Subject: Cargo drone for the dam site

We fit out transport systems for single sites. Our present customer runs a dam in a steep valley, where tools, fittings and bagged material go up by hand or by helicopter. They want a battery-electric cargo multirotor that lifts 100 kg on a hook. We would take sixty a year for this site and its sister sites.

The landing pads are small: with everything turning, it must stay within a 3.5 m square. For the road it has to stand within 1.8 m by 1.8 m, and no higher than 1.4 m, with nothing taken off. Ready to fly without cargo it may weigh 120 kg at most. With full load we need ten minutes in the air and a quarter of the charge left. If one motor stops, it must stay level and land; the pilot may drop the load.

Batteries are changed on the pad by one person without tools, and no item lifted may exceed 12 kg. It works outdoors in rain and dust, lands hard at times, and sets a slung load down before it lands.

These items are ours, and you fit them. The electric hook is 130 x 150 x 95 mm, with four M6 threads on 80 x 100 mm. The stabilised camera has four M4 threads on a 56 mm square. Both run on 12 V. Small urgent goods travel in our courier case, up to 5 kg, in place of a slung load. It is 164 mm square at the base, 170 mm over its rim and 101 mm high.

We know you as a sheet-metal and machining shop. You don't make or cut carbon laminate, and sixty a year won't carry steel injection moulds. Please design within that.

**Design reasoning**

**1. Loads first**

At the brief's limits the aircraft takes off at 120 + 100 = 220 kg, so each corner of a four-cornered layout lifts 540 N. My own mass budget is 105 kg, which makes 205 kg and 503 N. For a hard landing, with the slung load already down, I take 1.3 kN on each leg, over four times its standing load (120 kg x 9.81 / 4 = 294 N).

**2. Eight rotors on four arms**

Four single rotors lose: when one stops, a corner drops. Eight single rotors on eight equal arms survive that, but inside 3.5 m they can be only about 1.02 m across. Their disc area is then 6.5 m², against 6.4 m² for four stacked pairs of 1.42 m, and they need twice the arms and hinges. I choose pairs, 1,200 mm from the centre on the diagonals. Neighbouring discs clear each other by 275 mm (1,697 − 1,422).

**3. Motors without gears**

I estimate 537 N from a pair at 1,650 rpm, with 21 N m on each motor. At 2,300 rpm that scales to 537 x (2,300/1,650)² = 1,043 N and 41 N m. The motor gives 22 N m continuously and 42 N m at peak. A reducer would allow a smaller motor, but adds eight gearboxes to seal. The price of direct drive is a thin thermal margin in hover.

The rigid propeller puts an estimated 60 N m on the shaft. Two 6004 bearings 39 mm apart take it as 1.5 kN each, against a static rating of about 5 kN. Their dynamic rating of about 9.4 kN gives (9.4/1.5)³ = 246 million turns, or 2,500 hours at 1,650 rpm. The blades are bought. Each folds on a hardened 16 mm sleeve held at both ends, and a disc spring gives it friction.

**4. Arm tube and root**

Full thrust bends the bare tube at the root socket's mouth with 1,043 N x 0.93 m = 970 N m. A 45 x 2.5 mm tube has a section modulus of 3,360 mm³, so it sees 289 MPa. That is beyond 6061-T6, so the arm tubes are 7075-T6.

The socket stands between two 3 mm plates, 60 mm apart. After about 200 N m for the arm's own weight and inertia, each plate takes some 13 kN. A 20 mm peg with 0.04 mm of play passes this on; bolts in clearance holes would slip first. Four 25 mm braces tie the arms into a square against sideways swing.

**5. Arms that fold down**

With a vertical pin, lift would load the hinge and latch in bending on every flight. I put a horizontal pin 40 mm under the tube's axis, so lift presses the joint faces together above it. At full thrust the moment is 1,043 N x 0.474 m = 494 N m. Over the 69.5 mm from the pin to the top of the round face, this pulls the pin with 7.1 kN, or 45 MPa in double shear.

The latch then holds only the resting arm: 49 N m over 82 mm is 0.6 kN. An eccentric hook pin sets 1.6 kN of preload and takes up wear; a hard landing can exceed that preload for a moment. At 4.4 times its weight the arm pulls with 2.6 kN, for which hook and lever are still to be worked out.

A friction brake slows a dropped arm. Four nested disc springs give 6.1 kN on two washers: 6,080 N x 0.35 x 2 x 8.4 mm = 36 N m. Raising the arm therefore takes (49 + 36) / 0.474 = 180 N at the motors, which is heavy for one person. The customer has yet to say whether two can do it; if not, it needs a lifting aid.

**6. Landing loads go into the arms**

The legs lean out by 17.5° to a track of 1,150 mm. A leg pushed up at its foot wants to spread. The cross stay 399 mm below the deck's underside holds it with 1.3 x 292/399 = 0.95 kN. Below that stay the leg bends with 1.3 kN x 166 mm = 216 N m, which is 170 MPa in a 35 x 1.5 mm tube of 7075-T6.

A channel on the deck joins each pair of leg heads. Beside each leg a post meets a sleeve on the arm, so the arm takes the push and not the 4 mm deck. The post isn't fastened to the sleeve, so the arm can bend upward in flight.

**7. Hook above, ring below**

The hook hangs from a folded cradle under the deck, near the aircraft's centre. Its line leaves through a rounded ring of 180 mm in the tray, which it touches at about 33° of swing. The same ring has a 165 mm square recess for the courier case, under a strap. One place thus serves both loads, though never at once. The tray carries the weight of the case only; the 100 kg stays on the hook, though a line that swings further pushes the ring sideways, a load that ring and tray have yet to be checked for.

**8. Four packs**

The 12 kg limit rules out two large packs. Four of 9.3 kg hold 4 x 66.6 V x 30 Ah = 8.0 kWh. Each slides into its own bay with 1 mm of play at either side. Its socket floats by 1.5 mm, so the walls carry the pack and the contacts don't. Wing latches close the doors, and foam pads press each pack home with 130 N.

The boxes are vented, so water can reach the contacts. A ring seal on each socket's nose closes the port in use. A pack fits either bay and so has a second port, which a foam pad on the box's back wall covers. This pad bears on about 550 mm². Squeezed by a quarter, like the 2,200 mm² pads on the door, it pushes back with 130 N x 550/2,200 = 33 N, which leaves 97 N to overcome the ring's friction.

**9. Current and signals**

In hover the shafts take 8 x 21 N m x 173 rad/s = 29 kW, for which I estimate 32.5 kW from the packs. That is 32.5 kW / 66.6 V = 488 A, or 122 A a pack and 61 A a motor. Pack leads of 35 mm² meet two copper plates in the centre frame. A 16 mm² pair for each motor runs inside the arm. A loose coil there gives 70 mm of slack, of which folding draws 57. Each controller sits in a ribbed housing beside its motor, so the three phase leads stay short. Converters make 12 V for hook and camera. The flight controller stands on silicone balls.

**Making sixty a year**

- Centre plates, deck, tray: laser-cut 6061-T6, painted. Boxes and cradle: 5052-H32, which takes tight bends, with inside radii equal to the sheet.
- Tubes: sawn, and drilled in jigs where they are bolted. Bonded metal joints on them leave 0.3 mm on the diameter.
- Hinges, nodes, propeller hubs: milled 7075-T6, with most inside corners wide enough for a 12 mm cutter.
- Motor mounts: sawn from extruded bar, then machined at the seats. Ramped clamps close them on the tube.
- Canopy: vacuum-formed ASA, 1.7 mm, with a skirt that leans inward so it leaves the tool.
- Ring, lead guards, handle: sintered nylon, which needs no mould.
- Bought: blades (the only carbon laminate, and not cut here), stators, magnet rings, packs, controllers, sensors.

**Assembly and service**

1. Build the deck with its posts, boxes and cradle; add legs and tray.
2. Set on the lower plate with the copper plates, lay in the inner arms, and close with the upper plate and braces.
3. Build each outer arm on the bench, without its propellers, then pin it on and set the brake and latch.
4. Screw down the leads through the 176 mm opening in the upper plate; its hatch carries the flight controller.
5. Fit packs, doors and canopy, and the propellers last.

A motor comes off with its mount half once the clamps and its lead guard are off and its plug is pulled.

**Check against the brief**

- 100 kg on the hook: to be tested. By estimate, hover at 220 kg needs 21 of 22 N m, so thrust and motor heat come first.
- 3.5 m square: met, 3.12 m over the discs.
- Road size: met. The blade tips reach about 785 mm from the centre each way, so 1.57 m of 1.8 m, with the blades laid back along the arms and the arms lifted to their stops at 105°. The handle is the highest point at 1,250 mm of 1,400 mm.
- 120 kg: missed by estimate, and to be weighed. My budget is 105 kg, but a first sum of the pieces gives about 118 kg, largely because the frame is aluminium. The sixteen motor leads, about 1 m each, add 16 x 0.143 = 2.3 kg of copper alone, so it passes the limit even before insulation and adhesive. Before release the plates and milled parts must be lightened until it weighs under 120 kg with everything on; their strength then has to be worked out again.
- Ten minutes with a quarter left: to be tested. By estimate it is 0.75 x 8.0 kWh / 32.5 kW = 11 minutes in hover; climbing, wind or ageing packs can use up that margin. The site's climb must be asked for and added to the sum before release.
- One motor out: with the load dropped a corner needs 294 N, and the remaining rotor gives about 520 N. It then runs at about 23 N m, just over its continuous rating, so the pilot must land soon; how long it bears that heat needs a sum first. With the load still on, the corner would need 540 N, more than the rotor gives, so the load must go at once. To be flown.
- Battery change: met, 9.3 kg a pack of the 12 kg allowed, and no tools.
- Rain and dust: to be tested. Motors drain, controllers are potted, and both ports of each pack are sealed. The battery boxes are vented, so water still gets in around the packs; whether the ring seals and foam pads keep it off the contacts comes first, and with it whether the door pads press each pack home against both, as the ring's friction isn't worked out. The canopy is open below, so the bare copper plates and the hub board need a cover or coating against spray.
- Hard landing: to be tested. The leg tube holds as worked; its clamps and bonded joints are not worked out, nor are the arm latches, and all three must be before release.
- Hook, camera and case: met, with M6 holes on 80 x 100 mm, M4 holes on a 56 mm square, 12 V for both, and for the case a 165 mm recess with 117 mm of height under the hook.

The model doesn't have two of these changes yet: its plates and milled parts are still to be lightened, and its copper plates and hub board protected.

design.py (build123d, millimetres) builds the pieces and their assembly, and ends with product, the parts list, where each made piece names the folder of its shop programs. Part 1 of 5:

FILE: design.py
"""Heavy-lift logistics multirotor: four folding arms, eight coaxial rotors, 100 kg of payload."""
import math
from contextlib import contextmanager
from functools import cache

from build123d import *

# Heights are counted from the plane of the arm tubes; along an arm, x is counted from the middle of the aircraft.


def sin(degrees):
    return math.sin(math.radians(degrees))


def cos(degrees):
    return math.cos(math.radians(degrees))


def tan(degrees):
    return math.tan(math.radians(degrees))


def four(x, y):
    return [(x, y), (-x, y), (-x, -y), (x, -y)]


def turned_by(point, degrees):
    return (point[0] * cos(degrees) - point[1] * sin(degrees), point[0] * sin(degrees) + point[1] * cos(degrees))


# ---------------------------------------------------------------- sizes

PITCH = {3: 0.5, 4: 0.7, 5: 0.8, 6: 1.0, 8: 1.25}  # ISO metric coarse threads
CLEAR = {3: 3.4, 4: 4.5, 5: 5.5, 6: 6.6, 8: 9.0}  # ISO 273 medium clearance holes
LEAD_IN = 0.5
GLUE_GAP = 0.3  # on the diameter of a seat that is bonded to a drawn tube, whose paint is masked there
DOWEL_GRIP, BEARING_GRIP = 0.02, 0.02  # by which their seats are smaller; the bearings' are N7, with a shoulder and retaining compound
RELIEF_R, RELIEF_DEPTH = 0.6, 0.25  # undercut at the head of a hardened and ground piece

# Layout
ARM_HEIGHT = 1020
ROTOR_AT = 1200
ARMS = {"front left": -135, "front right": -45, "rear right": 45, "rear left": 135}
ARM_D, ARM_WALL = 45, 2.5
ARM_SEAT, ARM_BORE = ARM_D + GLUE_GAP, ARM_D - 2 * ARM_WALL
ARM_ROOT, ARM_END = 132, 1262

# Centre frame
PLATE_T, PLATE_HALF, PLATE_CORNER, PLATE_GAP = 3, 216, 272, 60
ROOT_TO, ROOT_W, ROOT_END_T, ROOT_BOLT_Y = 270, 68, 16, 28
ROOT_PEG_D, ROOT_PEG_PLAY = 20, 0.04  # the pegs of an arm's socket pass 13 kN into each plate at full thrust
ROOT_STEPS = [(25.5, 0), (19.5, 17), (14, 22)]  # the socket's waist: half its width, from a height on
ROOT_SHOULDER, ROOT_DOWEL_AT, ROOT_DOWEL_D, ROOT_DOWEL_L = 4, 160, 4, 6  # the tube stops on the shoulder, and an ISO 2338 dowel clocks it
ROOT_MIDDLE, ROOT_BOLT_XS = (ARM_ROOT + ROOT_TO) / 2, (ARM_ROOT + ROOT_END_T / 2, ROOT_TO - ROOT_END_T / 2)
LUG_AT, LUG_T, LUG_SCREW_Z, LUG_THREAD = 205, 16, 20, 10
ROOT_BOLTS = [(x, y) for x in ROOT_BOLT_XS for y in (ROOT_BOLT_Y, -ROOT_BOLT_Y)]
ROOT_PEGS = [turned_by((ROOT_MIDDLE, 0), a) for a in ARMS.values()]
FRAME_BOLTS = [turned_by(at, a) for a in ARMS.values() for at in ROOT_BOLTS] + [turned_by((LUG_AT, 0), a) for a in range(0, 360, 90)]
PLATE_TOP = PLATE_GAP / 2 + PLATE_T
HATCH_WAY, HATCH_D, HATCH_SCREW_AT = 176, 204, 95  # every terminal of the bus is reached through this hatch
HATCH_SCREWS = [turned_by((HATCH_SCREW_AT, 0), a) for a in ARMS.values()]

# Main bus: two like plates that cross 11 apart, minus along x and plus along y, each with a prong toward every arm
BUS_T, BUS_WAIST, BUS_FORK, BUS_PRONG_END, BUS_PRONG_SIDES = 4, 14, (47, 22), 81, (5, 37)  # a prong's end and sides, along and beside its arm
BUS_POLES = {-1: (0, 15), 1: (90, 30)}  # how each plate is turned, and the height of its insulators
INSULATOR_AT, INSULATOR_D, INSERT_L = 24, 15, 6
ARM_TERMINAL_AT, ARM_TERMINAL_SIDES, PACK_TERMINAL = 72, (14, 28), (38, 9.5)
ARM_LUG, PACK_LUG, FEED_LUG = (6, 12, 2, 7.5, 24), (6, 16, 2.4, 13, 17), (4, 8, 1, 4.5, 8)  # screw, palm, its thickness, barrel, reach from the screw
PACK_LUG_DROP, FEED_LUG_RISE = 26, 12
LEAD_D, LEAD_X, LEAD_SLOT = 12, PACK_TERMINAL[0] + PACK_LUG[4], (22, 44, 10)  # battery leads, 35 mm2

# Deck under the centre frame
DECK_TOP, DECK_T, DECK_X, DECK_Y, DECK_LOBE = -70, 4, 281, 285, (308, 228)
DECK_UNDER = DECK_TOP - DECK_T
DECK_WINDOW, DECK_WINDOW_AT, DECK_WAY = (120, 130), (197, 82), (140, 150, 20)
BEAM_W, BEAM_H, BEAM_T, BEAM_L = 40, 25, 3, 610  # a channel from leg to leg takes their side load
BEAM_TOP = DECK_TOP + BEAM_T
POST_FLATS, POST_THREAD = 10, 13
POST_L = -PLATE_GAP / 2 - PLATE_T - DECK_TOP
EYE_AT = (40, 170)  # DIN 580 M8 load fittings, for a bridle through the fairlead
SERVICE_HOLE_D, SERVICE_HOLE_AT, LEAD_HOLE_D = 30, (0, -150), 14  # ways for the thin leads

# Fittings on the inner arm
COLLAR_D, COLLAR_FROM, COLLAR_TO = 56, 290, 347
SLEEVE_D, SLEEVE_L, SLEEVE_FLAT, SLEEVE_POST_AT = 55, 70, 27, 357
# On the ground each arm rests on a post, which passes the leg's load into it; in flight the arm is free to bend up and away from the post's plain top
ARM_POST_L = -SLEEVE_FLAT - BEAM_TOP
NODE_D, NODE_FROM, NODE_TO, NODE_SIDE, NODE_SCREW_AT, WING_T, WING_R = 55, 474, 556, 28, 538, 8, 9
BRACE_AT, BRACE_D, BRACE_WALL, BRACE_EYE = 375, 25, 1.5, 60  # BRACE_EYE: from the square's corner to the bolt
WING_EYE = turned_by((BRACE_AT, BRACE_AT - BRACE_EYE), -45)
FITTING_D, FITTING_NOSE, FITTING_L, FITTING_EYE, FITTING_SLOT, FITTING_FLAT, FITTING_SEAT = 31, 21, 54, 10, 20, 18, 24
FITTING_SCREW = 40  # through fitting and tube
BRACE_L = 2 * (BRACE_AT - BRACE_EYE + FITTING_EYE - FITTING_SEAT)
AERIAL_AT, AERIAL_CLAMP_T, AERIAL_PAD, AERIAL_PINCH = -246, 22, 20, 22
CUTTER_CORNER = 6.5  # inside corners left by a 12 mm end mill

# Arm hinge; x from its joint face
HINGE_AT, HINGE_L, HINGE_D, HINGE_FLAT, HINGE_WEB, HINGE_WAY = 720, 95, 59, 28.5, 8, 38
HINGE_SCREWS, RIB_W, FORK_W, FORK_FROM = (35, 75), 16, 34, -40
PIN_X, PIN_Z, PIN_D, KNUCKLE_R = 6, -40, 10, 11
HINGE_BUSH_D, HINGE_BUSH_L = 12, 15  # one wrapped bush, on an ISO 7379 shoulder screw that both ears carry
HEEL, FOLD = 12, 105  # the stop of the folded arm
# The pivot brakes the outer arm's 49 N m with 36: let go, it stops itself at 85 degrees, short of its heel, and it stays where it is stowed
# A bush slides in one ear, so that all 6.1 kN of four nested DIN 2093 A springs reach the two friction washers; the lock nut sets them
FRICTION_BORE, FRICTION_D, FRICTION_T, THRUST_D, THRUST_L, THRUST_FLANGE_T, THRUST_PLAY, THRUST_KEY_PLAY = 10.2, 22, 1, 14, 9, 1.5, 0.5, 0.1
BRAKE_DISCS, BRAKE_DISC_BORE, BRAKE_DISC_D, BRAKE_DISC_T, BRAKE_DISC_FITTED = 4, 10.2, 20, 1.1, 1.21  # 1.55 high when free
BRAKE_FACE = RIB_W / 2 + FRICTION_T
FORK_GAP = (-BRAKE_FACE, BRAKE_FACE + THRUST_FLANGE_T + THRUST_PLAY)
EAR_FROM, EAR_Z, PINCH_AT, SLIT_W, SLIT_SAW, SLIT_END = 71, -45, (83, -38), 1.5, 80, (72, -55)
LATCH_Z, LEVER_PIVOT, LEVER_PIN_D, POST_TOP = 42, 16, 6, 50
# The lever's hook is a cam: it draws the joint faces together over its last 1 mm, and goes 2 degrees past dead centre, with 60 N at the tail
HOOK_X, HOOK_PIN_D, HOOK_NIP, HOOK_RAKE, HOOK_UNDER, HOOK_ROOM = -14, 8, 0.02, 2, 34, 1.5
# Its pin is an eccentric. Turned 0.1 beyond touching and locked, it preloads the joint with 1.6 kN, against 0.6 from the arm's weight; it also takes up wear
HOOK_JOURNAL_D, HOOK_JOURNAL_L, HOOK_THROW, HOOK_SLOT = 10, 15, 0.75, 1.5
# A torsion spring holds the lever open until it is pressed home: 30 N mm open, 100 N mm shut, against 27 N mm of its weight
SPRING_WIRE, SPRING_D, SPRING_COILS, SPRING_LEG, SPRING_SPREAD, SPRING_SLOT = 1, 8, 5, 14, 20, 8
SPRING_FLOOR = LATCH_Z - (SPRING_D + SPRING_WIRE) / 2
LEVER_UNDER, LEVER_TOP, LEVER_NOSE, LEVER_TAIL, LEVER_W, LEVER_TAIL_W, LEVER_OPEN = 51, 55, 26, -125, 36, 28, 60
CHEEK_FROM, CHEEK_R, LEVER_PLAY, LEVER_WINDOW, LEVER_WINDOW_AT, LEVER_TOOTH = -30, 7, 0.2, (13, 19), -91.3, 5
CATCH_T, CATCH_R, CATCH_W, CATCH_FROM, CATCH_SCREWS = 0.5, 2, 14, -70, (-76, -88.5)  # leaf that locks the lever shut
CATCH_PATH = [(22, -90), (26, -45), (4, 0)]  # each straight, and the bend after it; the last is the ramp for the closing lever
CATCH_EYE, CATCH_EYE_Z = (LEVER_TOOTH + 2, 6, 0.5), 52.5  # the lever's tooth reaches 1.2 through this eye, 0.5 under its square edge
CATCH_ROOT, CATCH_OPEN = (CATCH_FROM - CATCH_PATH[0][0] - CATCH_R - CATCH_T / 2, HINGE_FLAT + CATCH_R + 1), 7  # where it bends, and how far to free the lever

# Drive unit; x from the rotor's axis
MOUNT_FROM, MOUNT_TO, MOUNT_W, MOUNT_TOP, MOUNT_TOP_W, MOUNT_SHOULDER, MOUNT_BOLTS = -90, 52, 66, 34, 46, 17, (-35, 0, 35)
# The bolts, at 3 kN each, draw a clamp onto the lips of both halves at each side, and its ramps close their machined seats on the tube with 11 kN
MOUNT_SPLIT, MOUNT_NECK, LIP_TIP, LIP_H, LIP_RAMP, CLAMP_H, CLAMP_TRAVEL = 1, 24, 27.5, 5.5, 30, 26, 1
MOUNT_HOLE_D, MOUNT_NOTCH = 5.3, 6  # ISO 273 fine clearance in tube and clamps, and the notches in the lips
MOUNT_SEAT, MOUNT_COUNTERBORE, PILOT_D, PILOT_L, FOOT_THREAD = 28, 11, 48, 3, 12  # pilot and screws of the motor's foot
MOUNT_PILOT = PILOT_D + 0.06
MOTOR_D, MOTOR_PCD, FOOT_D, SPOKE_FROM, SPOKE_TO, SPOKES, SPOKE_W, RIM_W = 142, 64, 76, 44, 50, 6, 6, 4
FOOT_SCREWS = four(*turned_by((MOTOR_PCD / 2, 0), 30))
STATOR_D, STATOR_BORE, STATOR_FROM, STATOR_TO, SLOTS, END_TURN = 128, 56, 56, 86, 36, 5
DRUM_FROM, DRUM_TO, DRUM_BORE, MAGNETS, AIR_GAP = 51, 91, 136, 42, 0.7
BEARING_BORE, BEARING_D, BEARING_W, BEARING_RING, BEARING_WAY = 20, 42, 12, 27, 37  # 6004 with C3 play
BEARINGS_AT = (35, STATOR_TO - BEARING_W)
SPACER_BORE, SPACER_D, SPACER_L = 20.2, 26, BEARINGS_AT[1] - BEARINGS_AT[0] - BEARING_W  # backs the inner rings while the shaft is pressed in
BELL_TOP, BELL_T, BELL_SPIGOT, BELL_SPIGOT_WALL = 97, 4, 3, 2.5
BELL_VENTS, BELL_VENT_D, BELL_VENT_PCD = 12, 11, 116  # air through the stator, and the drain of the lower motors
BELL_BOSS_D, BELL_BOSS_TOP = 32, 110  # the pilot of the propeller's hub; its long seat passes 60 N m of rotor moment into the shaft
SHAFT_HEAD_D, SHAFT_HEAD_T, SHAFT_END, SHIM_T = 28, 3, 31.3, 0.5
JOURNAL_D, SHAFT_SEAT_D = BEARING_BORE + 0.01, BEARING_BORE + 0.06  # k5 in the bearings, and pressed into the bell
CIRCLIP_T, CIRCLIP_GROOVE, CIRCLIP_SLOT = 1.2, 19, 1.3  # DIN 471 20 x 1.2
END_PLAY = 0.1  # left between circlip and shim, which is picked from 0.3 to 0.7 thick

# Rigid propeller hub: beam and plate are screwed together on two pillars, and hold each blade's pivot at both ends
PROP_TOP, PROP_UNDER, PROP_W, PROP_MIDDLE_W, PROP_WAIST, PROP_RIB_W, PROP_RIB_LIFT, PROP_FOOT_L, PILLAR_FROM = 116, 108, 36, 46, 20, 22, 2, 76, 25
PROP_PILOT = BELL_BOSS_D + 0.06
PROP_SCREWS, PROP_COUNTERBORE = four(*turned_by((MOTOR_PCD / 2, 0), 17)), (11, 3.5)
BLADE_AT, BLADE_FOLD, WASHER_D, WASHER_T, OUTER_WASHER_T, HUB_PLATE_T = 56, 91, 35, 1.5, 2, 6
# Each blade's lined bush turns on a hardened and ground sleeve, which is pressed into the beam and seated in the plate
PIVOT_D, PIVOT_BORE, PIVOT_GRIP, PIVOT_FOOT, PIVOT_SEAT, PIVOT_EDGE = 16, 8.5, 0.03, 5, 4, 0.3
# DIN 2093 C disc spring: 590 N and 3 N m of friction on each blade, and 1.7 N m with the stack 0.3 thin
DISC_D, DISC_BORE, DISC_T, DISC_FREE, DISC_FITTED = 31.5, 16.3, 0.8, 1.85, 1.35
ROOT_R, ROOT_T, ROOT_L, BLADE_DRAFT, BLADE_EDGE, BLADE_SECTIONS = 18, 14, 22, 1.2, 1.2, 42
BLADE_Z = PROP_TOP + WASHER_T + ROOT_T / 2
HUB_PLATE_Z = BLADE_Z + ROOT_T / 2 + OUTER_WASHER_T + DISC_FITTED
PIVOT_L = PIVOT_FOOT + HUB_PLATE_Z - PROP_TOP + PIVOT_SEAT
PILLAR_TO = BLADE_AT - (ROOT_R + PROP_W / 2 * sin(BLADE_FOLD - 90)) / cos(BLADE_FOLD - 90)  # it stops the folded blade
BLADE_ROWS = [  # from the pivot, leading edge, trailing edge, pitch angle, rise, thickness, height of the edges, camber in % of the chord
    (ROOT_L, ROOT_R, -ROOT_R, 0, 0, ROOT_T, ROOT_T, 0), (36, 19, -20, 2, 0, 13.6, 11, 0), (55, 21, -28, 8, 1, 13, 6, 0),
    (80, 26, -45, 16, 2, 12, 2.5, 2), (108, 29, -59, 20, 3, 11.4, 1.5, 4), (140, 31, -64, 21, 4, 10.8, BLADE_EDGE, 5),
    (195, 32, -59, 20, 5, 10, BLADE_EDGE, 6), (270, 31, -50, 17, 5, 8.6, BLADE_EDGE, 6), (350, 29, -44, 14, 3, 7.4, BLADE_EDGE, 6),
    (430, 27, -39, 12, 0, 6.2, BLADE_EDGE, 6), (500, 24, -35, 11, -4, 5.2, BLADE_EDGE, 6), (560, 19, -32, 10, -8, 4.4, BLADE_EDGE, 6),
    (605, 12, -30, 9, -12, 3.6, BLADE_EDGE, 6), (635, 2, -30, 9, -16, 2.8, BLADE_EDGE, 4), (655, -12, -30, 9, -20, 2, BLADE_EDGE, 0)]
# Each propeller as it stands: hand (1 anticlockwise from above), azimuth, and the fold of its two blades
ROTORS = {("front left", "upper"): (1, 132, -12, 31), ("front left", "lower"): (-1, 108, 11, 51),
          ("front right", "upper"): (-1, 30, 28, 9), ("front right", "lower"): (1, 19, 48, 7),
          ("rear right", "upper"): (1, 95, 0, -16), ("rear right", "lower"): (-1, 101, -11, 1),
          ("rear left", "upper"): (-1, 18, 12, 46), ("rear left", "lower"): (1, 68, -12, -12)}

# Speed controller housing; x from its middle
ESC_AT, ESC_L, ESC_W, ESC_CORNER, ESC_WALL = 1020, 144, 68, 8, 3
SADDLE_FROM, SADDLE_L, ESC_PLATE, ESC_FLOOR, ESC_CEILING, ESC_TOP, ESC_BEVEL = 10, 26, 23, 26, 55, 58, 7
ESC_CLAMP, ESC_SCREWS, ESC_SCREW_Z, ESC_LUG = (63, 26.5), [*four(36, 1), (-10, 1)], 30, (12, 8, 8)  # each side screw: its x and its side
ESC_RIBS, ESC_RIB, ESC_RIB_GAP, ESC_RIB_GAP_AT = (-14, 0, 14), (108, 5, 5), 4, -22
TROUGH_W, TROUGH_FROM, ESC_DOWEL_AT, ESC_DOWEL_HOLE = 38, 15, 30, 4.1  # the base is bonded to the tube all round the cable slot, and dowelled to it
ESC_BOARD, ESC_BOARD_PLAY, ESC_SEAT = (112, 44, 6), 0.1, 50  # the potted controller stands in a pocket
DRAIN_D, DRAIN_Y, DRAIN_Z = 3, 22, 48.3  # in both end walls, at the lowest level of a housing that hangs under the arm
CABLE_SLOT, CABLE_SLOT_AT = (42, 22), -23
PHASE_D, PHASE_YS, PHASE_Z = 8, (-8.5, 0, 8.5), 39  # 16 mm2
PHASE_PLUG, PHASE_PLUG_L, PHASE_PLUG_IN, PHASE_PLUG_GRIP, PHASE_SLOT_PLAY = (25.6, 10, 3.8), 34, 8, 0.01, 0.6
PHASE_COLLAR, PHASE_COLLAR_FROM, PHASE_COLLAR_TO = 2, -106, -102  # the plug's grip
GUARD_W, GUARD_TOP, GUARD_WALL, GUARD_TO, GUARD_SCREW, GUARD_THREAD, GUARD_PLAY = 30, 48, 2, -73, (-82, 19), 7, 1
LAMP_D, LAMP_L, LAMP_SPIGOT, LENS_D, LENS_DOME_D, LENS_SEAT, LENS_RISE, LAMP_FLOOR, LAMP_CABLE = 45, 10, 10, 37, 30, 4, 8, 2, 6
LAMP_SCREW_AT, LAMP_SCREW_ANGLE, LAMP_THREAD = 5.5, 30, 7  # two screws at each side of the tube's end
LAMP_SCREW_WAYS = four(cos(LAMP_SCREW_ANGLE), sin(LAMP_SCREW_ANGLE))
SEAT_GAP = 0.1  # on the diameter of a bonded seat between two machined or moulded pieces

# Landing gear; z along a leg, from the deck
FOOT_OD, FOOT_L, FOOT_RIBS, FOOT_GROOVE, FOOT_FLANK, FOOT_ROUND = 40, 130, 4, (8, 4), 1.5, 3
SKID_X, LEG_Y, LEG_LEAN, LEG_D, LEG_WALL = 575, 255, 17.5, 35, 1.5
SKID_Z, SKID_D, SKID_WALL, SKID_L = FOOT_OD / 2 - ARM_HEIGHT, 22, 2, 1070
LEG_REACH = (DECK_UNDER - SKID_Z) / cos(LEG_LEAN)
LEG_X = SKID_X - LEG_REACH * sin(LEG_LEAN)
FEET_AT = {1: 470, -1: 365}  # the sleeves as pushed on, right and left skid
SOCKET_D, SOCKET_HEAD, SOCKET_L, SOCKET_SCREW, SOCKET_THREAD, LEG_BOLT = 42, 22, 72, 10, 15, 25
TEE_FLOOR, TEE_TOP, TEE_BOSS_D, TEE_L = 16, 58, 29, 60
LEG_L = LEG_REACH - SOCKET_HEAD - TEE_FLOOR
STAY_D, STAY_WALL, SIDE_STAY_Z, CROSS_STAY_Z = 22, 1.5, -320, -473
BAND_H, BAND_EYE, BAND_GAP, BAND_EAR, BAND_TIP, BAND_PINCH, BAND_LUG = 36, 34, 10, 5, 9, -27, (-33, 16)
PLUG_EYE, PLUG_NECK, PLUG_SHOULDER, PLUG_L = 10, 24, 28, 53
SIDE_STAY_L = 2 * (LEG_Y - BAND_EYE + PLUG_EYE - PLUG_SHOULDER)
CROSS_BAND_AT = (DECK_UNDER - CROSS_STAY_Z - BAND_EYE * sin(LEG_LEAN)) / cos(LEG_LEAN)
CROSS_EYE_X = LEG_X + CROSS_BAND_AT * sin(LEG_LEAN) - BAND_EYE * cos(LEG_LEAN)
CROSS_STAY_L = 2 * (CROSS_EYE_X + PLUG_EYE - PLUG_SHOULDER)

# Tray
TRAY_UNDER, TRAY_T, TRAY_CLAMP_X, TRAY_CLAMP_T, TRAY_CLAMP_EAR, TRAY_PINCH = -452, 2, 190, 14, 10, 23
# Under the case, the line of a slung load passes a rounded fairlead, which it meets at 33 degrees of swing
TRAY_WAY, FAIRLEAD_ROUND, FAIRLEAD_D, FAIRLEAD_TOP, FAIRLEAD_SEAT, FAIRLEAD_UNDER = 180, 6, 232, 9, 3, -9
FAIRLEAD_SCREWS = [turned_by((104, 0), a + 25) for a in range(0, 360, 90)]
STRAP_W, STRAP_T, STRAP_SLOT, STRAP_SLOT_AT = 25, 1.2, (6, 29, 2.5), 126
TRAY_EDGE = [(305, 130, 20), (215, 238, 20), (170, 262, 20), (125, 300, 10)]
HANGER_AT, HANGER_D, HANGER_FROM, HANGER_TO, HANGER_THREAD = (128, 247), 5, -460, -59, 28

# Battery boxes and load bracket
BOX_T, BOX_FROM, BOX_TO, BOX_Y, BOX_UNDER, BOX_TOP, BOX_FLANGE = 2, 70, 275, 235, -207, -84, (236, 257)
BOX_BOLT = (220, HANGER_AT[1])
BOX_TAB_W, BOX_TAB_Y = 20, 160  # two tabs stay the back wall in the deck
DOOR_Y, DOOR_SCREWS, DOOR_FOOT, DOOR_TOP, DOOR_CORNER = 230, (-195, -65, 65, 195), -206, -80, (24, 30)
DOOR_X = BOX_TO + BOX_T
PIANO_LEAF, PIANO_T, PIANO_PIN, PIANO_ROLL, PIANO_HOLE_AT = 25, 2, 4, 20, 17
PIANO_R = PIANO_PIN / 2 + PIANO_T
DOOR_PIN = (DOOR_X + BOX_T + PIANO_R, BOX_UNDER - PIANO_R)
DOOR_SCREW_X, DOOR_RIVET_Z = DOOR_PIN[0] - PIANO_HOLE_AT, DOOR_PIN[1] + PIANO_HOLE_AT
VENT_D, VENT_PITCH, VENT_GRID, VENT_Z = 7, 26, (17, 4), -139
HASP_YS, HASP_W, HASP_NECK, HASP_FOOT, HASP_SHOULDER, HASP_RIVET = (-165, 65), 62, 18, -148, -88, (19, -138)
# A quarter-turn latch in each hasp; its cam stands in a slot of the deck
TURN_Z, TURN_D, TURN_FLATS, CAM_L, CAM_W, CAM_T, CAM_FACE = -118, 12, 10.5, 50, 16, 4, 272
CAM_SLOT, CAM_SLOT_OFF = (5, 38, 1), -10
PAD_SIZE, PAD_Z, PAD_SQUEEZE = (44, 50, 10), -125, 2.5  # foam on the door presses each pack against the back wall with 130 N
# Battery sockets: each floats 1.5 every way on two bosses behind large washers, and its lead-ins catch a pack that is 4 off
PLUG_IN_AT, PLUG_IN_NOSE, PLUG_IN_NOSE_L, PLUG_IN_LEAD, PLUG_IN_POLE = (32, -160), (33, 19, 3), 20, 2, 10
PLUG_IN_FLOAT, PLUG_IN_SCREW, PLUG_IN_BOSS_D, PLUG_IN_BOSS_H = 1.5, 20, 7, BOX_T + 0.2
PLUG_IN_WINDOW, PLUG_IN_HOLE_D = [size + 2 * PLUG_IN_FLOAT for size in PLUG_IN_NOSE[:2]], PLUG_IN_BOSS_D + 2 * PLUG_IN_FLOAT
# A divider, keyed in floor and deck, gives each pack a bay of its own, whose walls it meets before the socket's float is used up
DIVIDER_T, DIVIDER_TABS, DIVIDER_TAB_W, DIVIDER_PLAY, DIVIDER_WINDOW = 4, (110, 235), 20, 0.3, (62, 70)
PACK_FROM, PACK_TO, PACK_H, PACK_PLAY, PACK_LEAD, PACK_RECESS = BOX_FROM + BOX_T, 266, 123, 1, 3, (48, 62, 6)
PACK_Y = (DIVIDER_T / 2 + BOX_Y - BOX_T) / 2
PACK_W = 2 * (PACK_Y - DIVIDER_T / 2 - PACK_PLAY)
# A ring on each socket's nose seals the port in use, and a foam pad on the back wall covers the pack's other port
PLUG_IN_SEAL, PORT_PAD = (12, 15), (44, 32)
CRADLE_T, CRADLE_W, CRADLE_Y, CRADLE_FLANGE, CRADLE_UNDER, CRADLE_VENT = 4, 132, 103, 131, -203, (84, 70)
CRADLE_BOLTS = four(52, 119)
RELEASE_SIZE, RELEASE_SCREW = (130, 150, 95), (40, 50)
CASE_SIZE, CASE_CORNER, CASE_ROUND = (164, 164, 101), 16, 8
GIMBAL_Y, GIMBAL_SCREW, GIMBAL_DROP, GIMBAL_TONGUE = -345, 28, 94, 40
RANGER_AT, RANGER_SCREW, WHIP_AT, SENSOR_LOBE = (185, -300), 16, (238, -300), (150, 265, -318)

# Canopy; its faces are given on the inside
SKIRT_Z, SKIRT_HALF, SKIRT_LEAN, SKIRT_TOP, SKIN, SKIN_ROUND = -22, 234, 12, 91, 1.7, 6
SKIRT_CORNERS = [(306, SKIRT_Z, 8), (298, 34, 42), (262, 71, 64)]  # each corner facet: distance, height, lean
CROWN, SPINE_W, SPINE_H, SPINE_FROM, SPINE_TO = 183, 90, 2, -118, 55  # a low spine runs along the crown
HANDLE_FOOT = CROWN + SPINE_H + SKIN
NOTCH_AT, NOTCH_W, NOTCH_TOP = 300, 58, 29
STATUS_AT, BUTTON_AT, BARREL_D = (-39, 35), (27, 42), 12  # the M12 barrels of status lamp and power button
HANDLE_T, HANDLE_TOP, HANDLE_SCREWS = 24, 230, (-104, -42)

# Avionics on the upper plate
PILOT_SIZE, PILOT_SCREW = (80, 110, 34), (30, 64)
# Four hollow silicone balls tune the flight controller to 8 Hz sideways and 18 Hz upright; the blades pass at 40 to 77 Hz
DAMPER_D, DAMPER_H, DAMPER_WALL, DAMPER_END, DAMPER_THREAD = 20, 20, 1, (12, 2), 4
HUB_AT, HUB_SIZE, HUB_CORNER, HUB_SCREW, HUB_T, STANDOFF_L = (0, 148), (140, 80), 3, (65, 35), 1.6, 10
MODULES = {"Converter": [(148, 0, 90), (-148, 0, 90)], "Radio": [(-96, -172, 0)], "Receiver": [(96, -172, 0)]}
MODULE_SIZE, MODULE_SCREW = (60, 40, 26), 36
LEAD_HOLES_AT = 112  # where the signal leads go down toward the arms, and the fused feeds come up
LEAD_HOLES = [turned_by((LEAD_HOLES_AT, 0), a) for a in (0, 180, *ARMS.values())]
HATCH_TOP = PLATE_TOP + PLATE_T
CLINCH = {4: (5.4, 7.9, 2), 6: (8.7, 11, 4)}  # self-clinching nuts: shank, body, height

# ---------------------------------------------------------------- features

X, Y, Z = Vector(1, 0, 0), Vector(0, 1, 0), Vector(0, 0, 1)
LOW = (Align.CENTER, Align.CENTER, Align.MIN)
HIGH = (Align.CENTER, Align.CENTER, Align.MAX)


def outline(corners):
    """A face through corners (x, y) or (x, y, radius)."""
    points, edges, ends = [Vector(*c[:2]) for c in corners], [], []
    for k, (p, corner) in enumerate(zip(points, corners)):
        radius = corner[2] if len(corner) > 2 else 0
        a, b = (points[k - 1] - p).normalized(), (points[(k + 1) % len(points)] - p).normalized()
        half = a.get_angle(b) / 2
        back = radius / tan(half)
        ends.append((p + a * back, p + (a + b).normalized() * (radius / sin(half) - radius), p + b * back))
    for k, (start, middle, end) in enumerate(ends):
        if (start - ends[k - 1][2]).length > 1e-6:
            edges.append(Edge.make_line(ends[k - 1][2], start))
        if (end - start).length > 1e-6:
            edges.append(Edge.make_three_point_arc(start, middle, end))
    return Face(Wire(edges))


def both_sides(half):
    """Corners of the right half, bottom to top, completed by those of the left half."""
    return half + [(-x, *rest) for x, *rest in reversed(half)]


def quarters(corners):
    """Corners of the first quadrant, completed all round."""
    top = both_sides(corners)
    return top + [(-x, -y, *rest) for x, y, *rest in top]


def block(xs, ys, zs, mode=Mode.ADD):
    add(Solid.make_box(*(abs(b - a) for a, b in (xs, ys, zs)), Plane((min(xs), min(ys), min(zs)))), mode=mode)


def rod(d, at, way, length, mode=Mode.ADD):
    add(Solid.make_cylinder(d / 2, length, Plane(at, z_dir=way)), mode=mode)


def bore(d, at, way, depth, lead_in=0):
    rod(d, at, way, depth, Mode.SUBTRACT)
    if lead_in:
        add(Solid.make_cone(d / 2 + lead_in, d / 2, lead_in, Plane(at, z_dir=way)), mode=Mode.SUBTRACT)


def core_depth(m, depth):
    return depth + 2.5 * PITCH[m]


def blind_thread(m, at, way, depth):
    """A tapped blind hole, with the core hole that runs on under the thread."""
    bore(m, at, way, depth)
    bore(m - PITCH[m], at, way, core_depth(m, depth))


def holes(d, places):
    with Locations(*places):
        Circle(d / 2, mode=Mode.SUBTRACT)


def turn(profile):
    """Revolves corners (radius, z) about z."""
    revolve(Plane.XZ * outline(profile), Axis.Z)


def across(corners, width, mode=Mode.ADD):
    """Extrudes corners (x, z) to both sides along y."""
    extrude(Plane.XZ * outline(corners), width / 2, both=True, mode=mode)


def along(face, start, end, mode=Mode.ADD):
    """Extrudes a face (y, z) along x."""
    extrude(Plane.YZ.offset(start) * face, end - start, dir=X, mode=mode)


def upright(face, start, end, mode=Mode.ADD):
    extrude(Plane.XY.offset(start) * face, end - start, dir=Z, mode=mode)


def oblong(length, width, radius, at=(0, 0)):
    return outline([(at[0] + x, at[1] + y, radius) for x, y in four(length / 2, width / 2)])


def on_circle(sketch, radius):
    return [v for v in sketch.vertices() if abs(math.hypot(v.X, v.Y) - radius) < 1e-4 and min(abs(v.X), abs(v.Y)) > 1e-4]


def ring_profile(bore_d, outer_d, start, end, c=LEAD_IN):
    a, b = bore_d / 2, outer_d / 2
    return [(a + c, start), (b - c, start), (b, start + c), (b, end - c), (b - c, end), (a + c, end), (a, end - c), (a, start + c)]


def tube(d, wall, start, end, cross_holes=()):
    """A tube along x, with holes (diameter, x) across it."""
    with BuildPart() as part:
        rod(d, (start, 0, 0), X, end - start)
        bore(d - 2 * wall, (start, 0, 0), X, end - start)
        for hole_d, x in cross_holes:
            bore(hole_d, (x, -d, 0), Y, 2 * d)
    return part.part


# ---------------------------------------------------------------- centre frame

def centre_plate():
    cut = PLATE_CORNER * math.sqrt(2) - PLATE_HALF
    with BuildSketch() as plate:
        add(outline(quarters([(PLATE_HALF, cut, 4), (cut, PLATE_HALF, 4)])))
        holes(CLEAR[5], FRAME_BOLTS)
        holes(ROOT_PEG_D, ROOT_PEGS)
        holes(SERVICE_HOLE_D, [SERVICE_HOLE_AT])
    return plate.sketch


@cache
def make_lower_plate():
    with BuildPart() as plate:
        with BuildSketch():
            add(centre_plate())
            for angle in range(0, 360, 90):
                holes(CLEAR[4], [turned_by((INSULATOR_AT, 0), angle)])
                add(oblong(*LEAD_SLOT, (LEAD_X, 0)).rotate(Axis.Z, angle), mode=Mode.SUBTRACT)
        extrude(amount=PLATE_T)
    return plate.part


def module_screws(x, y, angle):
    return [(x + dx, y + dy) for dx, dy in (turned_by((s * MODULE_SCREW, 0), angle) for s in (1, -1))]


HUB_SCREWS = [(HUB_AT[0] + x, HUB_AT[1] + y) for x, y in four(*HUB_SCREW)]
MODULE_SCREWS = [screw for places in MODULES.values() for place in places for screw in module_screws(*place)]


@cache
def make_upper_plate():
    with BuildPart() as plate:
        with BuildSketch():
            add(centre_plate())
            holes(CLEAR[3], HUB_SCREWS)
            holes(3, MODULE_SCREWS)
            holes(HATCH_WAY, [(0, 0)])
            holes(CLINCH[4][0], HATCH_SCREWS)
            holes(LEAD_HOLE_D, LEAD_HOLES)
            for x, _ in (STATUS_AT, BUTTON_AT):  # room for the status lamp and the power button
                add(oblong(26, 90, 8, (x, -PLATE_HALF)), mode=Mode.SUBTRACT)
        extrude(amount=PLATE_T)
    return plate.part


@cache
def make_hatch():
    with BuildPart() as hatch:
        with BuildSketch():
            Circle(HATCH_D / 2)
            holes(CLEAR[4], HATCH_SCREWS + four(*PILOT_SCREW))
        extrude(amount=PLATE_T)
    return hatch.part


@cache
def make_root_socket():
    """Bonded on the tube; it stands between both plates, which take the arm's moment as pull and thrust."""
    top, waist = PLATE_GAP / 2, ROOT_TO - ARM_ROOT - 2 * ROOT_END_T
    with BuildPart() as socket:
        block((ARM_ROOT, ROOT_TO), (-ROOT_W / 2, ROOT_W / 2), (-top, top))
        rod(ROOT_PEG_D - ROOT_PEG_PLAY, (ROOT_MIDDLE, 0, -PLATE_TOP), Z, 2 * PLATE_TOP)
        chamfer(socket.edges().filter_by(GeomType.CIRCLE).filter_by(lambda edge: abs(edge.center().Z) > top + 1), LEAD_IN)
        for (y, z), (sy, sz) in ((step, signs) for step in ROOT_STEPS for signs in four(1, 1)):
            rebate = oblong(waist, PLATE_GAP, CUTTER_CORNER if z else 0, (ROOT_MIDDLE, sz * (z + top)))
            extrude(Plane.XZ.offset(sy * y) * rebate, ROOT_W, dir=-sy * Y, mode=Mode.SUBTRACT)
        bore(ARM_BORE, (ARM_ROOT, 0, 0), X, ROOT_SHOULDER, 1)
        bore(ARM_SEAT, (ROOT_TO, 0, 0), -X, ROOT_TO - INNER_TUBE_START, LEAD_IN)
        bore(ROOT_DOWEL_D - DOWEL_GRIP, (ROOT_DOWEL_AT, 0, 0), Y, ROOT_W)
        for x, y in ROOT_BOLTS:
            bore(CLEAR[5], (x, y, -top), Z, PLATE_GAP)
    return socket.part


def skirt_at(z):
    return SKIRT_HALF - (z - SKIRT_Z) * tan(SKIRT_LEAN)


SKIRT_OUT = Vector(cos(SKIRT_LEAN), 0, sin(SKIRT_LEAN))
LUG_SCREW = Vector(skirt_at(LUG_SCREW_Z), 0, LUG_SCREW_Z)


@cache
def make_canopy_lug():
    top, back = PLATE_GAP / 2, LUG_AT - LUG_T / 2
    with BuildPart() as lug:
        across([(back, -top, 2), (LUG_AT + LUG_T / 2, -top, 2), (skirt_at(0), 0, 2), (skirt_at(top), top, 2), (back, top, 2)], LUG_T)
        bore(CLEAR[5], (LUG_AT, 0, -top), Z, PLATE_GAP)
        blind_thread(4, LUG_SCREW, -SKIRT_OUT, LUG_THREAD)
    return lug.part


ARM_TERMINALS = [at for side in ARM_TERMINAL_SIDES for at in four(*turned_by((ARM_TERMINAL_AT, -side), 45))]
BUS_TERMINALS = ARM_TERMINALS + four(*PACK_TERMINAL)


@cache
def make_bus_plate():
    near, far = (side * math.sqrt(2) for side in BUS_PRONG_SIDES)
    tips = [(*turned_by((BUS_PRONG_END, -side), 45), 4) for side in reversed(BUS_PRONG_SIDES)]
    with BuildPart() as bus:
        with BuildSketch():
            add(outline(quarters([(*BUS_FORK, 4), (BUS_FORK[1] + far, BUS_FORK[1], 4), *tips, (BUS_WAIST + near, BUS_WAIST, 6)])))
            holes(CLEAR[4], [(INSULATOR_AT, 0), (-INSULATOR_AT, 0)])
            holes(CLINCH[6][0], BUS_TERMINALS)
        extrude(amount=BUS_T)
    return bus.part


def post_profile(length):
    """What the lathe leaves of a hexagon bar: its corners are chamfered down to the flats."""
    r = POST_FLATS / 2 - 0.2
    return [(0, 0), (r, 0), (r + 1, 1), (r + 1, length - 1), (r, length), (0, length)]


def post(length, tapped_top=True):
    with BuildPart() as part:
        turn(post_profile(length))
        hexagon(POST_FLATS, 0, length, Mode.INTERSECT)
        blind_thread(5, (0, 0, 0), Z, POST_THREAD)
        if tapped_top:
            blind_thread(5, (0, 0, length), -Z, POST_THREAD)
    return part.part


@cache
def make_deck_post():
    return post(POST_L)


@cache
def make_arm_post():
    return post(ARM_POST_L, tapped_top=False)


SOCKET_SCREWS = [(x, y + dy) for x, y in four(LEG_X, LEG_Y) for dy in (SOCKET_SCREW, -SOCKET_SCREW)]
ARM_POSTS = [turned_by((SLEEVE_POST_AT, 0), a) for a in ARMS.values()]
GIMBAL_SCREWS = [(x, GIMBAL_Y + y) for x, y in four(GIMBAL_SCREW, GIMBAL_SCREW)]
RANGER_SCREWS = [(RANGER_AT[0] + x, RANGER_AT[1]) for x in (RANGER_SCREW, -RANGER_SCREW)]


def divider_slots():
    return [oblong(DIVIDER_TAB_W + 2 * DIVIDER_PLAY, DIVIDER_T + DIVIDER_PLAY, 0.2, (x, 0)) for x in DIVIDER_TABS]


@cache
def make_deck():
    lobe_x, lobe_y = DECK_LOBE
    with BuildPart() as deck:
        with BuildSketch():
            add(outline(quarters([(DECK_X, lobe_y - 24, 12), (lobe_x, lobe_y, 12), (lobe_x, DECK_Y, 20)])))
            add(outline(both_sides([(GIMBAL_TONGUE, GIMBAL_Y - GIMBAL_TONGUE, 10), (GIMBAL_TONGUE, GIMBAL_Y + 20, 30), (2 * GIMBAL_TONGUE, -DECK_Y)])))
            left, right, front = SENSOR_LOBE
            add(outline([(left - 20, -DECK_Y), (left + 10, front, 15), (right, front, 15), (right + 20, -DECK_Y)]))
            for at in four(*DECK_WINDOW_AT):
                add(oblong(*DECK_WINDOW, 16, at), mode=Mode.SUBTRACT)
            for at in four(60, 243):
                add(oblong(84, 50, 16, at), mode=Mode.SUBTRACT)
            add(oblong(*DECK_WAY), mode=Mode.SUBTRACT)
            for angle in (0, 180):
                slots = [oblong(*CAM_SLOT, (CAM_FACE - CAM_SLOT[0] / 2, y + CAM_SLOT_OFF)) for y in HASP_YS]
                slots += [oblong(DECK_T, BOX_TAB_W + 2, 0.5, (BOX_FROM + DECK_T / 2 - 0.2, y)) for y in (BOX_TAB_Y, -BOX_TAB_Y)]
                slots += divider_slots()
                add([slot.rotate(Axis.Z, angle) for slot in slots], mode=Mode.SUBTRACT)
            holes(CLEAR[5], FRAME_BOLTS + ARM_POSTS + CRADLE_BOLTS + four(*HANGER_AT) + four(*BOX_BOLT))
            holes(CLEAR[6], SOCKET_SCREWS + [WHIP_AT])
            holes(CLEAR[8], four(*EYE_AT))
            holes(CLEAR[4], GIMBAL_SCREWS + RANGER_SCREWS)
            holes(SERVICE_HOLE_D, [SERVICE_HOLE_AT])
            holes(LEAD_HOLE_D, [(0, GIMBAL_Y), RANGER_AT])
        extrude(amount=DECK_T)
    return deck.part


BEAM_HOLES = [(CLEAR[m], (x, y - LEG_Y)) for m, places in ((6, SOCKET_SCREWS), (5, ARM_POSTS + four(*HANGER_AT) + four(*BOX_BOLT))) for x, y in places if y > 0]


@cache
def make_deck_beam():
    half = BEAM_W / 2
    with BuildPart() as beam:
        along(outline(both_sides([(half, 0), (half, BEAM_H), (half - BEAM_T, BEAM_H), (half - BEAM_T, BEAM_T)])), -BEAM_L / 2, BEAM_L / 2)
        for d, (x, y) in BEAM_HOLES:
            bore(d, (x, y, 0), Z, BEAM_T)
    return beam.part


# ---------------------------------------------------------------- arms and braces

INNER_TUBE_START, INNER_TUBE_END, OUTER_TUBE_START = ARM_ROOT + ROOT_SHOULDER, HINGE_AT - HINGE_WEB, HINGE_AT + HINGE_WEB
INNER_TUBE_HOLES = [(CLEAR[5], x) for x in (NODE_SCREW_AT, *(HINGE_AT - s for s in HINGE_SCREWS))]
OUTER_TUBE_HOLES = [(CLEAR[5], HINGE_AT + s) for s in HINGE_SCREWS] + [(MOUNT_HOLE_D, ROTOR_AT + x) for x in MOUNT_BOLTS]
BRACE_HOLES = [(CLEAR[4], s * (BRACE_L / 2 + FITTING_SEAT - FITTING_SCREW)) for s in (1, -1)]


@cache
def make_inner_tube():
    """All its holes lie on the neutral axis."""
    with BuildPart() as part:
        add(tube(ARM_D, ARM_WALL, INNER_TUBE_START, INNER_TUBE_END, INNER_TUBE_HOLES))
        bore(ROOT_DOWEL_D, (ROOT_DOWEL_AT, 0, 0), Y, ARM_D)
    return part.part


@cache
def make_outer_tube():
    with BuildPart() as part:
        add(tube(ARM_D, ARM_WALL, OUTER_TUBE_START, ARM_END, OUTER_TUBE_HOLES))
        bore(ESC_DOWEL_HOLE, (ESC_AT + ESC_DOWEL_AT, 0, -ARM_D), Z, 2 * ARM_D)
        upright(oblong(*CABLE_SLOT, 8, (ESC_AT + CABLE_SLOT_AT, 0)), -ARM_D, ARM_D, Mode.SUBTRACT)
        for y, z in LAMP_SCREW_WAYS:
            bore(CLEAR[3], (ARM_END - LAMP_SCREW_AT, 0, 0), (0, y, z), ARM_D)
    return part.part


COLLAR_PROFILE = ring_profile(ARM_SEAT, COLLAR_D, 0, COLLAR_TO - COLLAR_FROM, 1)
SLEEVE_PROFILE = ring_profile(ARM_SEAT, SLEEVE_D, 0, SLEEVE_L, 1)


@cache
def make_root_collar():
    with BuildPart() as collar:
        turn(COLLAR_PROFILE)
    return collar.part


@cache
def make_leg_sleeve():
    """Along z; the flat at +x rests on the arm post, and a set screw at each side holds the sleeve while its bond cures."""
    at = SLEEVE_POST_AT - COLLAR_TO
    with BuildPart() as sleeve:
        turn(SLEEVE_PROFILE)
        block((SLEEVE_FLAT, SLEEVE_D), (-SLEEVE_D, SLEEVE_D), (0, 2 * at), Mode.SUBTRACT)
        bore(5, (0, -SLEEVE_D, SLEEVE_L / 2), Y, 2 * SLEEVE_D)
    return sleeve.part


@cache
def node_section():
    with BuildSketch() as section:
        Circle(NODE_D / 2)
        Rectangle(2 * (abs(WING_EYE[1]) + 2 * WING_R), 2 * WING_T)
        fillet(on_circle(section, NODE_D / 2), CUTTER_CORNER)
    return section.sketch


@cache
def make_node():
    eye_x, eye_y = WING_EYE[0], abs(WING_EYE[1])
    peak = eye_y + WING_R * math.sqrt(2)
    side = [(NODE_TO, NODE_SIDE), (eye_x + peak - NODE_SIDE, NODE_SIDE, CUTTER_CORNER), (eye_x, peak, WING_R), (NODE_FROM, peak - eye_x + NODE_FROM)]
    with BuildPart() as node:
        along(node_section(), NODE_FROM, NODE_TO)
        upright(outline(side + [(x, -y, *r) for x, y, *r in reversed(side)]), -NODE_D, NODE_D, Mode.INTERSECT)
        for sy, sz in four(1, 1):
            block((NODE_FROM, NODE_TO), (sy * NODE_SIDE, sy * peak), (sz * WING_T / 2, sz * NODE_D), Mode.SUBTRACT)
        bore(ARM_SEAT, (NODE_FROM, 0, 0), X, NODE_TO - NODE_FROM, LEAD_IN)
        bore(5, (NODE_SCREW_AT, -NODE_D, 0), Y, 2 * NODE_D)
        for y in (eye_y, -eye_y):
            bore(CLEAR[5], (eye_x, y, -WING_T), Z, 2 * WING_T)
    return node.part


FITTING_PROFILE = [(0, 0), (FITTING_NOSE / 2, 0), (FITTING_D / 2, FITTING_SLOT + 2), (FITTING_D / 2, FITTING_L - 1), (FITTING_D / 2 - 1, FITTING_L),
                   ((BRACE_D + GLUE_GAP) / 2 + LEAD_IN, FITTING_L), ((BRACE_D + GLUE_GAP) / 2, FITTING_L - LEAD_IN), ((BRACE_D + GLUE_GAP) / 2, FITTING_SEAT),
                   (0, FITTING_SEAT)]


@cache
def make_brace_fitting():
    """A clevis along z, with its bolt along x."""
    wide = (-FITTING_D, FITTING_D)
    with BuildPart() as fitting:
        turn(FITTING_PROFILE)
        block((-(WING_T + 0.1) / 2, (WING_T + 0.1) / 2), wide, (0, FITTING_SLOT), Mode.SUBTRACT)
        for s in (1, -1):
            block((s * FITTING_FLAT / 2, s * FITTING_D), wide, (0, FITTING_SLOT), Mode.SUBTRACT)
        bore(CLEAR[5], (-FITTING_D, 0, FITTING_EYE), X, 2 * FITTING_D)
        bore(CLEAR[4], (-FITTING_D, 0, FITTING_SCREW), X, 2 * FITTING_D)
    return fitting.part


@cache
def make_brace():
    return tube(BRACE_D, BRACE_WALL, -BRACE_L / 2, BRACE_L / 2, BRACE_HOLES)

def pinch_clamp(corners, bore_d, thickness, pinch_at, top):
    """A block round a tube along y, slit toward +x, with an M5 pinch screw from above."""
    with BuildPart() as clamp:
        across(corners, thickness)
        bore(bore_d, (0, -thickness / 2, 0), Y, thickness, LEAD_IN)
        block((0, 2 * pinch_at), (-thickness, thickness), (-SLIT_W / 2, SLIT_W / 2), Mode.SUBTRACT)
        bore(CLEAR[5], (pinch_at, 0, 0), Z, top)
        bore(5, (pinch_at, 0, 0), -Z, top)
    return clamp.part


AERIAL_EAR = 9


@cache
def make_aerial_clamp():
    r, tip = BRACE_D / 2 + 4, AERIAL_PINCH + 6
    side = [(tip, AERIAL_EAR, 2), (r - 2, AERIAL_EAR, 3.5), (11, AERIAL_PAD, 2), (-11, AERIAL_PAD, 2), (-r, 8, 10)]
    with BuildPart() as clamp:
        add(pinch_clamp(side + [(x, -z, *rest) for x, z, *rest in reversed(side)], BRACE_D, AERIAL_CLAMP_T, AERIAL_PINCH, AERIAL_PAD))
        bore(6, (0, 0, -AERIAL_PAD), Z, 2 * AERIAL_PAD)
    return clamp.part


# ---------------------------------------------------------------- arm hinge

@cache
def hinge_section(keel):
    with BuildSketch() as section:
        Circle(HINGE_D / 2)
        Rectangle(RIB_W, LEVER_UNDER, align=(Align.CENTER, Align.MIN))
        Rectangle(keel, HEEL + 1 - PIN_Z, align=(Align.CENTER, Align.MAX))
        fillet(on_circle(section, HINGE_D / 2), CUTTER_CORNER)
        Rectangle(2 * HINGE_FLAT, 4 * HINGE_D, mode=Mode.INTERSECT)
    return section.sketch


def hinge_socket(s):
    """The tube's seat, the cable way, the slit and the screws of the half that lies toward s x."""
    bore(ARM_SEAT, (s * HINGE_L, 0, 0), -s * X, HINGE_L - HINGE_WEB, LEAD_IN)
    bore(HINGE_WAY, (0, 0, 0), s * X, HINGE_WEB, 1)
    across([(s * x, SLIT_END[1] + z, r) for x, z, r in ((SLIT_END[0] - SLIT_SAW / 2, -SLIT_SAW / 2, 0), (2 * HINGE_L, -SLIT_SAW / 2, 0),
                                                        (2 * HINGE_L, SLIT_SAW / 2, 0),
                                                        (SLIT_END[0] - SLIT_SAW / 2, SLIT_SAW / 2, SLIT_SAW / 2))], SLIT_W, Mode.SUBTRACT)
    bore(CLEAR[5], (s * PINCH_AT[0], 0, PINCH_AT[1]), Y, RIB_W)
    bore(5, (s * PINCH_AT[0], 0, PINCH_AT[1]), -Y, RIB_W)
    for x in HINGE_SCREWS:
        bore(5, (s * x, -HINGE_D, 0), Y, 2 * HINGE_D)


def pinch_ear(s):
    return [(s * HINGE_L, HINGE_FLAT), (s * HINGE_L, EAR_Z, 4), (s * EAR_FROM, EAR_Z, 4), (s * EAR_FROM, -HINGE_FLAT, CUTTER_CORNER)]


FORK_ROOF, HOOK_JOURNAL_Z = -24, LATCH_Z - HOOK_THROW


@cache
def make_hinge_fork():
    tip, low = PIN_X + KNUCKLE_R, PIN_Z - KNUCKLE_R
    side = pinch_ear(-1) + [(-34, -HINGE_FLAT, CUTTER_CORNER), (-12, low, 6), (tip, low, KNUCKLE_R), (tip, PIN_Z + KNUCKLE_R, KNUCKLE_R),
                            (0, PIN_Z + KNUCKLE_R),
                            (0, LEVER_UNDER, 2), (2 * HOOK_X + 4, LEVER_UNDER, 5), (2 * HOOK_X, HINGE_FLAT, CUTTER_CORNER)]  # the shut lever lies on the post
    with BuildPart() as fork:
        along(hinge_section(RIB_W), -HINGE_L, FORK_FROM)
        along(hinge_section(FORK_W), FORK_FROM, tip)
        across(side, 2 * HINGE_D, Mode.INTERSECT)
        along(oblong(FORK_GAP[1] - FORK_GAP[0], 60, 4.5, (sum(FORK_GAP) / 2, FORK_ROOF - 30)), PIN_X - HEEL, tip, Mode.SUBTRACT)  # its floor stops the folded arm
        hinge_socket(-1)
        bore(PIN_D, (PIN_X, 0, PIN_Z), -Y, FORK_W / 2)
        bore(THRUST_D, (PIN_X, FORK_W / 2, PIN_Z), -Y, FORK_W / 2, LEAD_IN)
        bore(HOOK_JOURNAL_D, (HOOK_X, RIB_W / 2, HOOK_JOURNAL_Z), -Y, RIB_W, LEAD_IN)
        bore(4, (HOOK_X, 0, HOOK_JOURNAL_Z), Z, HOOK_JOURNAL_D)
        for x in CATCH_SCREWS:
            bore(3, (x, 0, 0), Z, HINGE_D)
    return fork.part


@cache
def make_hinge_tongue():
    def heel(out, on, *radius):  # from the pin, square to and along the face that meets the fork's floor
        x, z = turned_by((out, on), 180 + FOLD)
        return (PIN_X + x, PIN_Z + z, *radius)

    def flank(z, radius):  # the face that stops the opened lever
        return (LEVER_PIVOT + (LEVER_UNDER - LATCH_Z - (z - LATCH_Z) * cos(LEVER_OPEN)) / sin(LEVER_OPEN), z, radius)

    back = PIN_X - KNUCKLE_R
    side = pinch_ear(1) + [(42, -HINGE_FLAT, CUTTER_CORNER), heel(HEEL, 14, 3), heel(HEEL, 7), heel(KNUCKLE_R, 1),
                           heel(KNUCKLE_R, -KNUCKLE_R * tan(FOLD / 2), KNUCKLE_R),
                           (back, PIN_Z + 5, 6), (0, -27, CUTTER_CORNER), (0, POST_TOP, 2), flank(POST_TOP, POST_TOP - LATCH_Z),
                           flank(HINGE_FLAT, CUTTER_CORNER)]
    with BuildPart() as tongue:
        along(hinge_section(RIB_W), back, HINGE_L)
        across(side, 2 * HINGE_D, Mode.INTERSECT)
        for s in (1, -1):
            block((back, EAR_FROM - 20), (s * RIB_W / 2, s * HINGE_D), (-HINGE_FLAT, -HINGE_D), Mode.SUBTRACT)  # room for the fork
            block((back, 0), (s * RIB_W / 2, s * HINGE_D), (0, -HINGE_D), Mode.SUBTRACT)
        hinge_socket(1)
        block((0, HINGE_L), (-SPRING_SLOT / 2, SPRING_SLOT / 2), (SPRING_FLOOR, POST_TOP), Mode.SUBTRACT)
        bore(HINGE_BUSH_D, (PIN_X, RIB_W / 2, PIN_Z), -Y, RIB_W, LEAD_IN)  # the bush is pressed in from this side
        bore(LEVER_PIN_D, (LEVER_PIVOT, RIB_W / 2, LATCH_Z), -Y, RIB_W, LEAD_IN)
    return tongue.part


@cache
def make_thrust_bush():
    """Along z, with its friction face on z = 0. The straight edge of its flange lies on the floor of the fork, which keeps it from turning."""
    key, r = THRUST_KEY_PLAY - HEEL, FRICTION_D / 2
    with BuildPart() as bush:
        rod(THRUST_D - PIN_PLAY, (0, 0, 0), Z, THRUST_L)
        chamfer(bush.edges().group_by(Axis.Z)[-1], LEAD_IN)
        upright(outline([(key, -r, 0.5), (r, -r, r), (r, r, r), (key, r, 0.5)]), 0, THRUST_FLANGE_T)
        bore(PIN_D, (0, 0, THRUST_L), -Z, THRUST_L)
    return bush.part


@cache
def make_hook_pin():
    """The journal lies about z, and both ends are thrown toward x; each has a slot for a screwdriver."""
    with BuildPart() as pin:
        rod(HOOK_PIN_D, (HOOK_THROW, 0, -LEVER_W / 2), Z, LEVER_W)
        chamfer(pin.edges().filter_by(GeomType.CIRCLE), LEAD_IN)
        Cylinder((HOOK_JOURNAL_D - PIN_PLAY) / 2, HOOK_JOURNAL_L)
        for s in (1, -1):
            block((-HOOK_PIN_D, HOOK_PIN_D), (-HOOK_SLOT / 2, HOOK_SLOT / 2), (s * LEVER_W / 2, s * (LEVER_W / 2 - HOOK_SLOT)), Mode.SUBTRACT)
    return pin.part


@cache
def make_latch_lever():
    def cam(z, radius):  # the face that bears on the pin
        return (HOOK_X - (HOOK_PIN_D / 2 - HOOK_NIP) / cos(HOOK_RAKE) - (z - LATCH_Z) * tan(HOOK_RAKE), z, radius)

    low, slot, room = LATCH_Z - CHEEK_R, RIB_W / 2 + LEVER_PLAY, HOOK_PIN_D / 2 + HOOK_ROOM
    cheek = [(CHEEK_FROM, LEVER_UNDER), (CHEEK_FROM, LEVER_UNDER - 6), (CHEEK_FROM + 5, HOOK_UNDER, 2), cam(HOOK_UNDER, 2.5), cam(LATCH_Z + room, 3.5),
             (HOOK_X + room, LATCH_Z + room, 3.5), (HOOK_X + room, low, 2), (LEVER_NOSE, low, LEVER_NOSE - LEVER_PIVOT), (LEVER_NOSE, LEVER_UNDER)]
    plan = [(LEVER_NOSE, LEVER_W / 2), (CHEEK_FROM - 6, LEVER_W / 2, 20), (CHEEK_FROM - 30, LEVER_TAIL_W / 2, 20), (LEVER_TAIL, LEVER_TAIL_W / 2, 8)]
    rear, front = (LEVER_WINDOW_AT + s * LEVER_WINDOW[0] / 2 for s in (-1, 1))
    window = [(front, LEVER_WINDOW[1] / 2, 3.5), (rear, LEVER_WINDOW[1] / 2, 3.5), (rear, LEVER_TOOTH / 2, 3.5), (rear + LEVER_TOOTH, LEVER_TOOTH / 2, 0.5)]
    with BuildPart() as lever:
        across(cheek, LEVER_W)
        block((CHEEK_FROM, LEVER_NOSE), (-slot, slot), (HOOK_UNDER, LEVER_UNDER), Mode.SUBTRACT)
        upright(outline(plan + [(x, -y, *r) for x, y, *r in reversed(plan)]), LEVER_UNDER, LEVER_TOP)
        upright(outline(window + [(x, -y, r) for x, y, r in reversed(window)]), LEVER_UNDER, LEVER_TOP, Mode.SUBTRACT)
        bore(LEVER_PIN_D, (LEVER_PIVOT, LEVER_W / 2, LATCH_Z), -Y, LEVER_W, LEAD_IN)
    return lever.part


@cache
def make_latch_catch():
    at, heading, radius, sides = Vector(CATCH_FROM, HINGE_FLAT + CATCH_T / 2), 180, CATCH_R + CATCH_T / 2, ([], [])
    back, bends = 0, [0] + [bend for _, bend in CATCH_PATH]
    for k, bend in enumerate(bends):
        if k:
            at += Vector(cos(heading), sin(heading)) * (back + CATCH_PATH[k - 1][0] + radius * tan(abs(bend) / 2))
        back, mitre = radius * tan(abs(bend) / 2), Vector(*turned_by((0, CATCH_T / 2 / cos(bend / 2)), heading + bend / 2))
        for s, side in zip((1, -1), sides):
            side.append(((at + mitre * s).X, (at + mitre * s).Y, bend and radius - s * math.copysign(CATCH_T / 2, bend)))
        heading += bend
    with BuildPart() as catch:
        across(sides[0] + sides[1][::-1], CATCH_W)
        along(oblong(*CATCH_EYE, (0, CATCH_EYE_Z)), CATCH_ROOT[0] - CATCH_T, CATCH_ROOT[0] + CATCH_T, Mode.SUBTRACT)
        for x in CATCH_SCREWS:
            bore(CLEAR[3], (x, 0, HINGE_FLAT), Z, CATCH_T)
    return catch.part
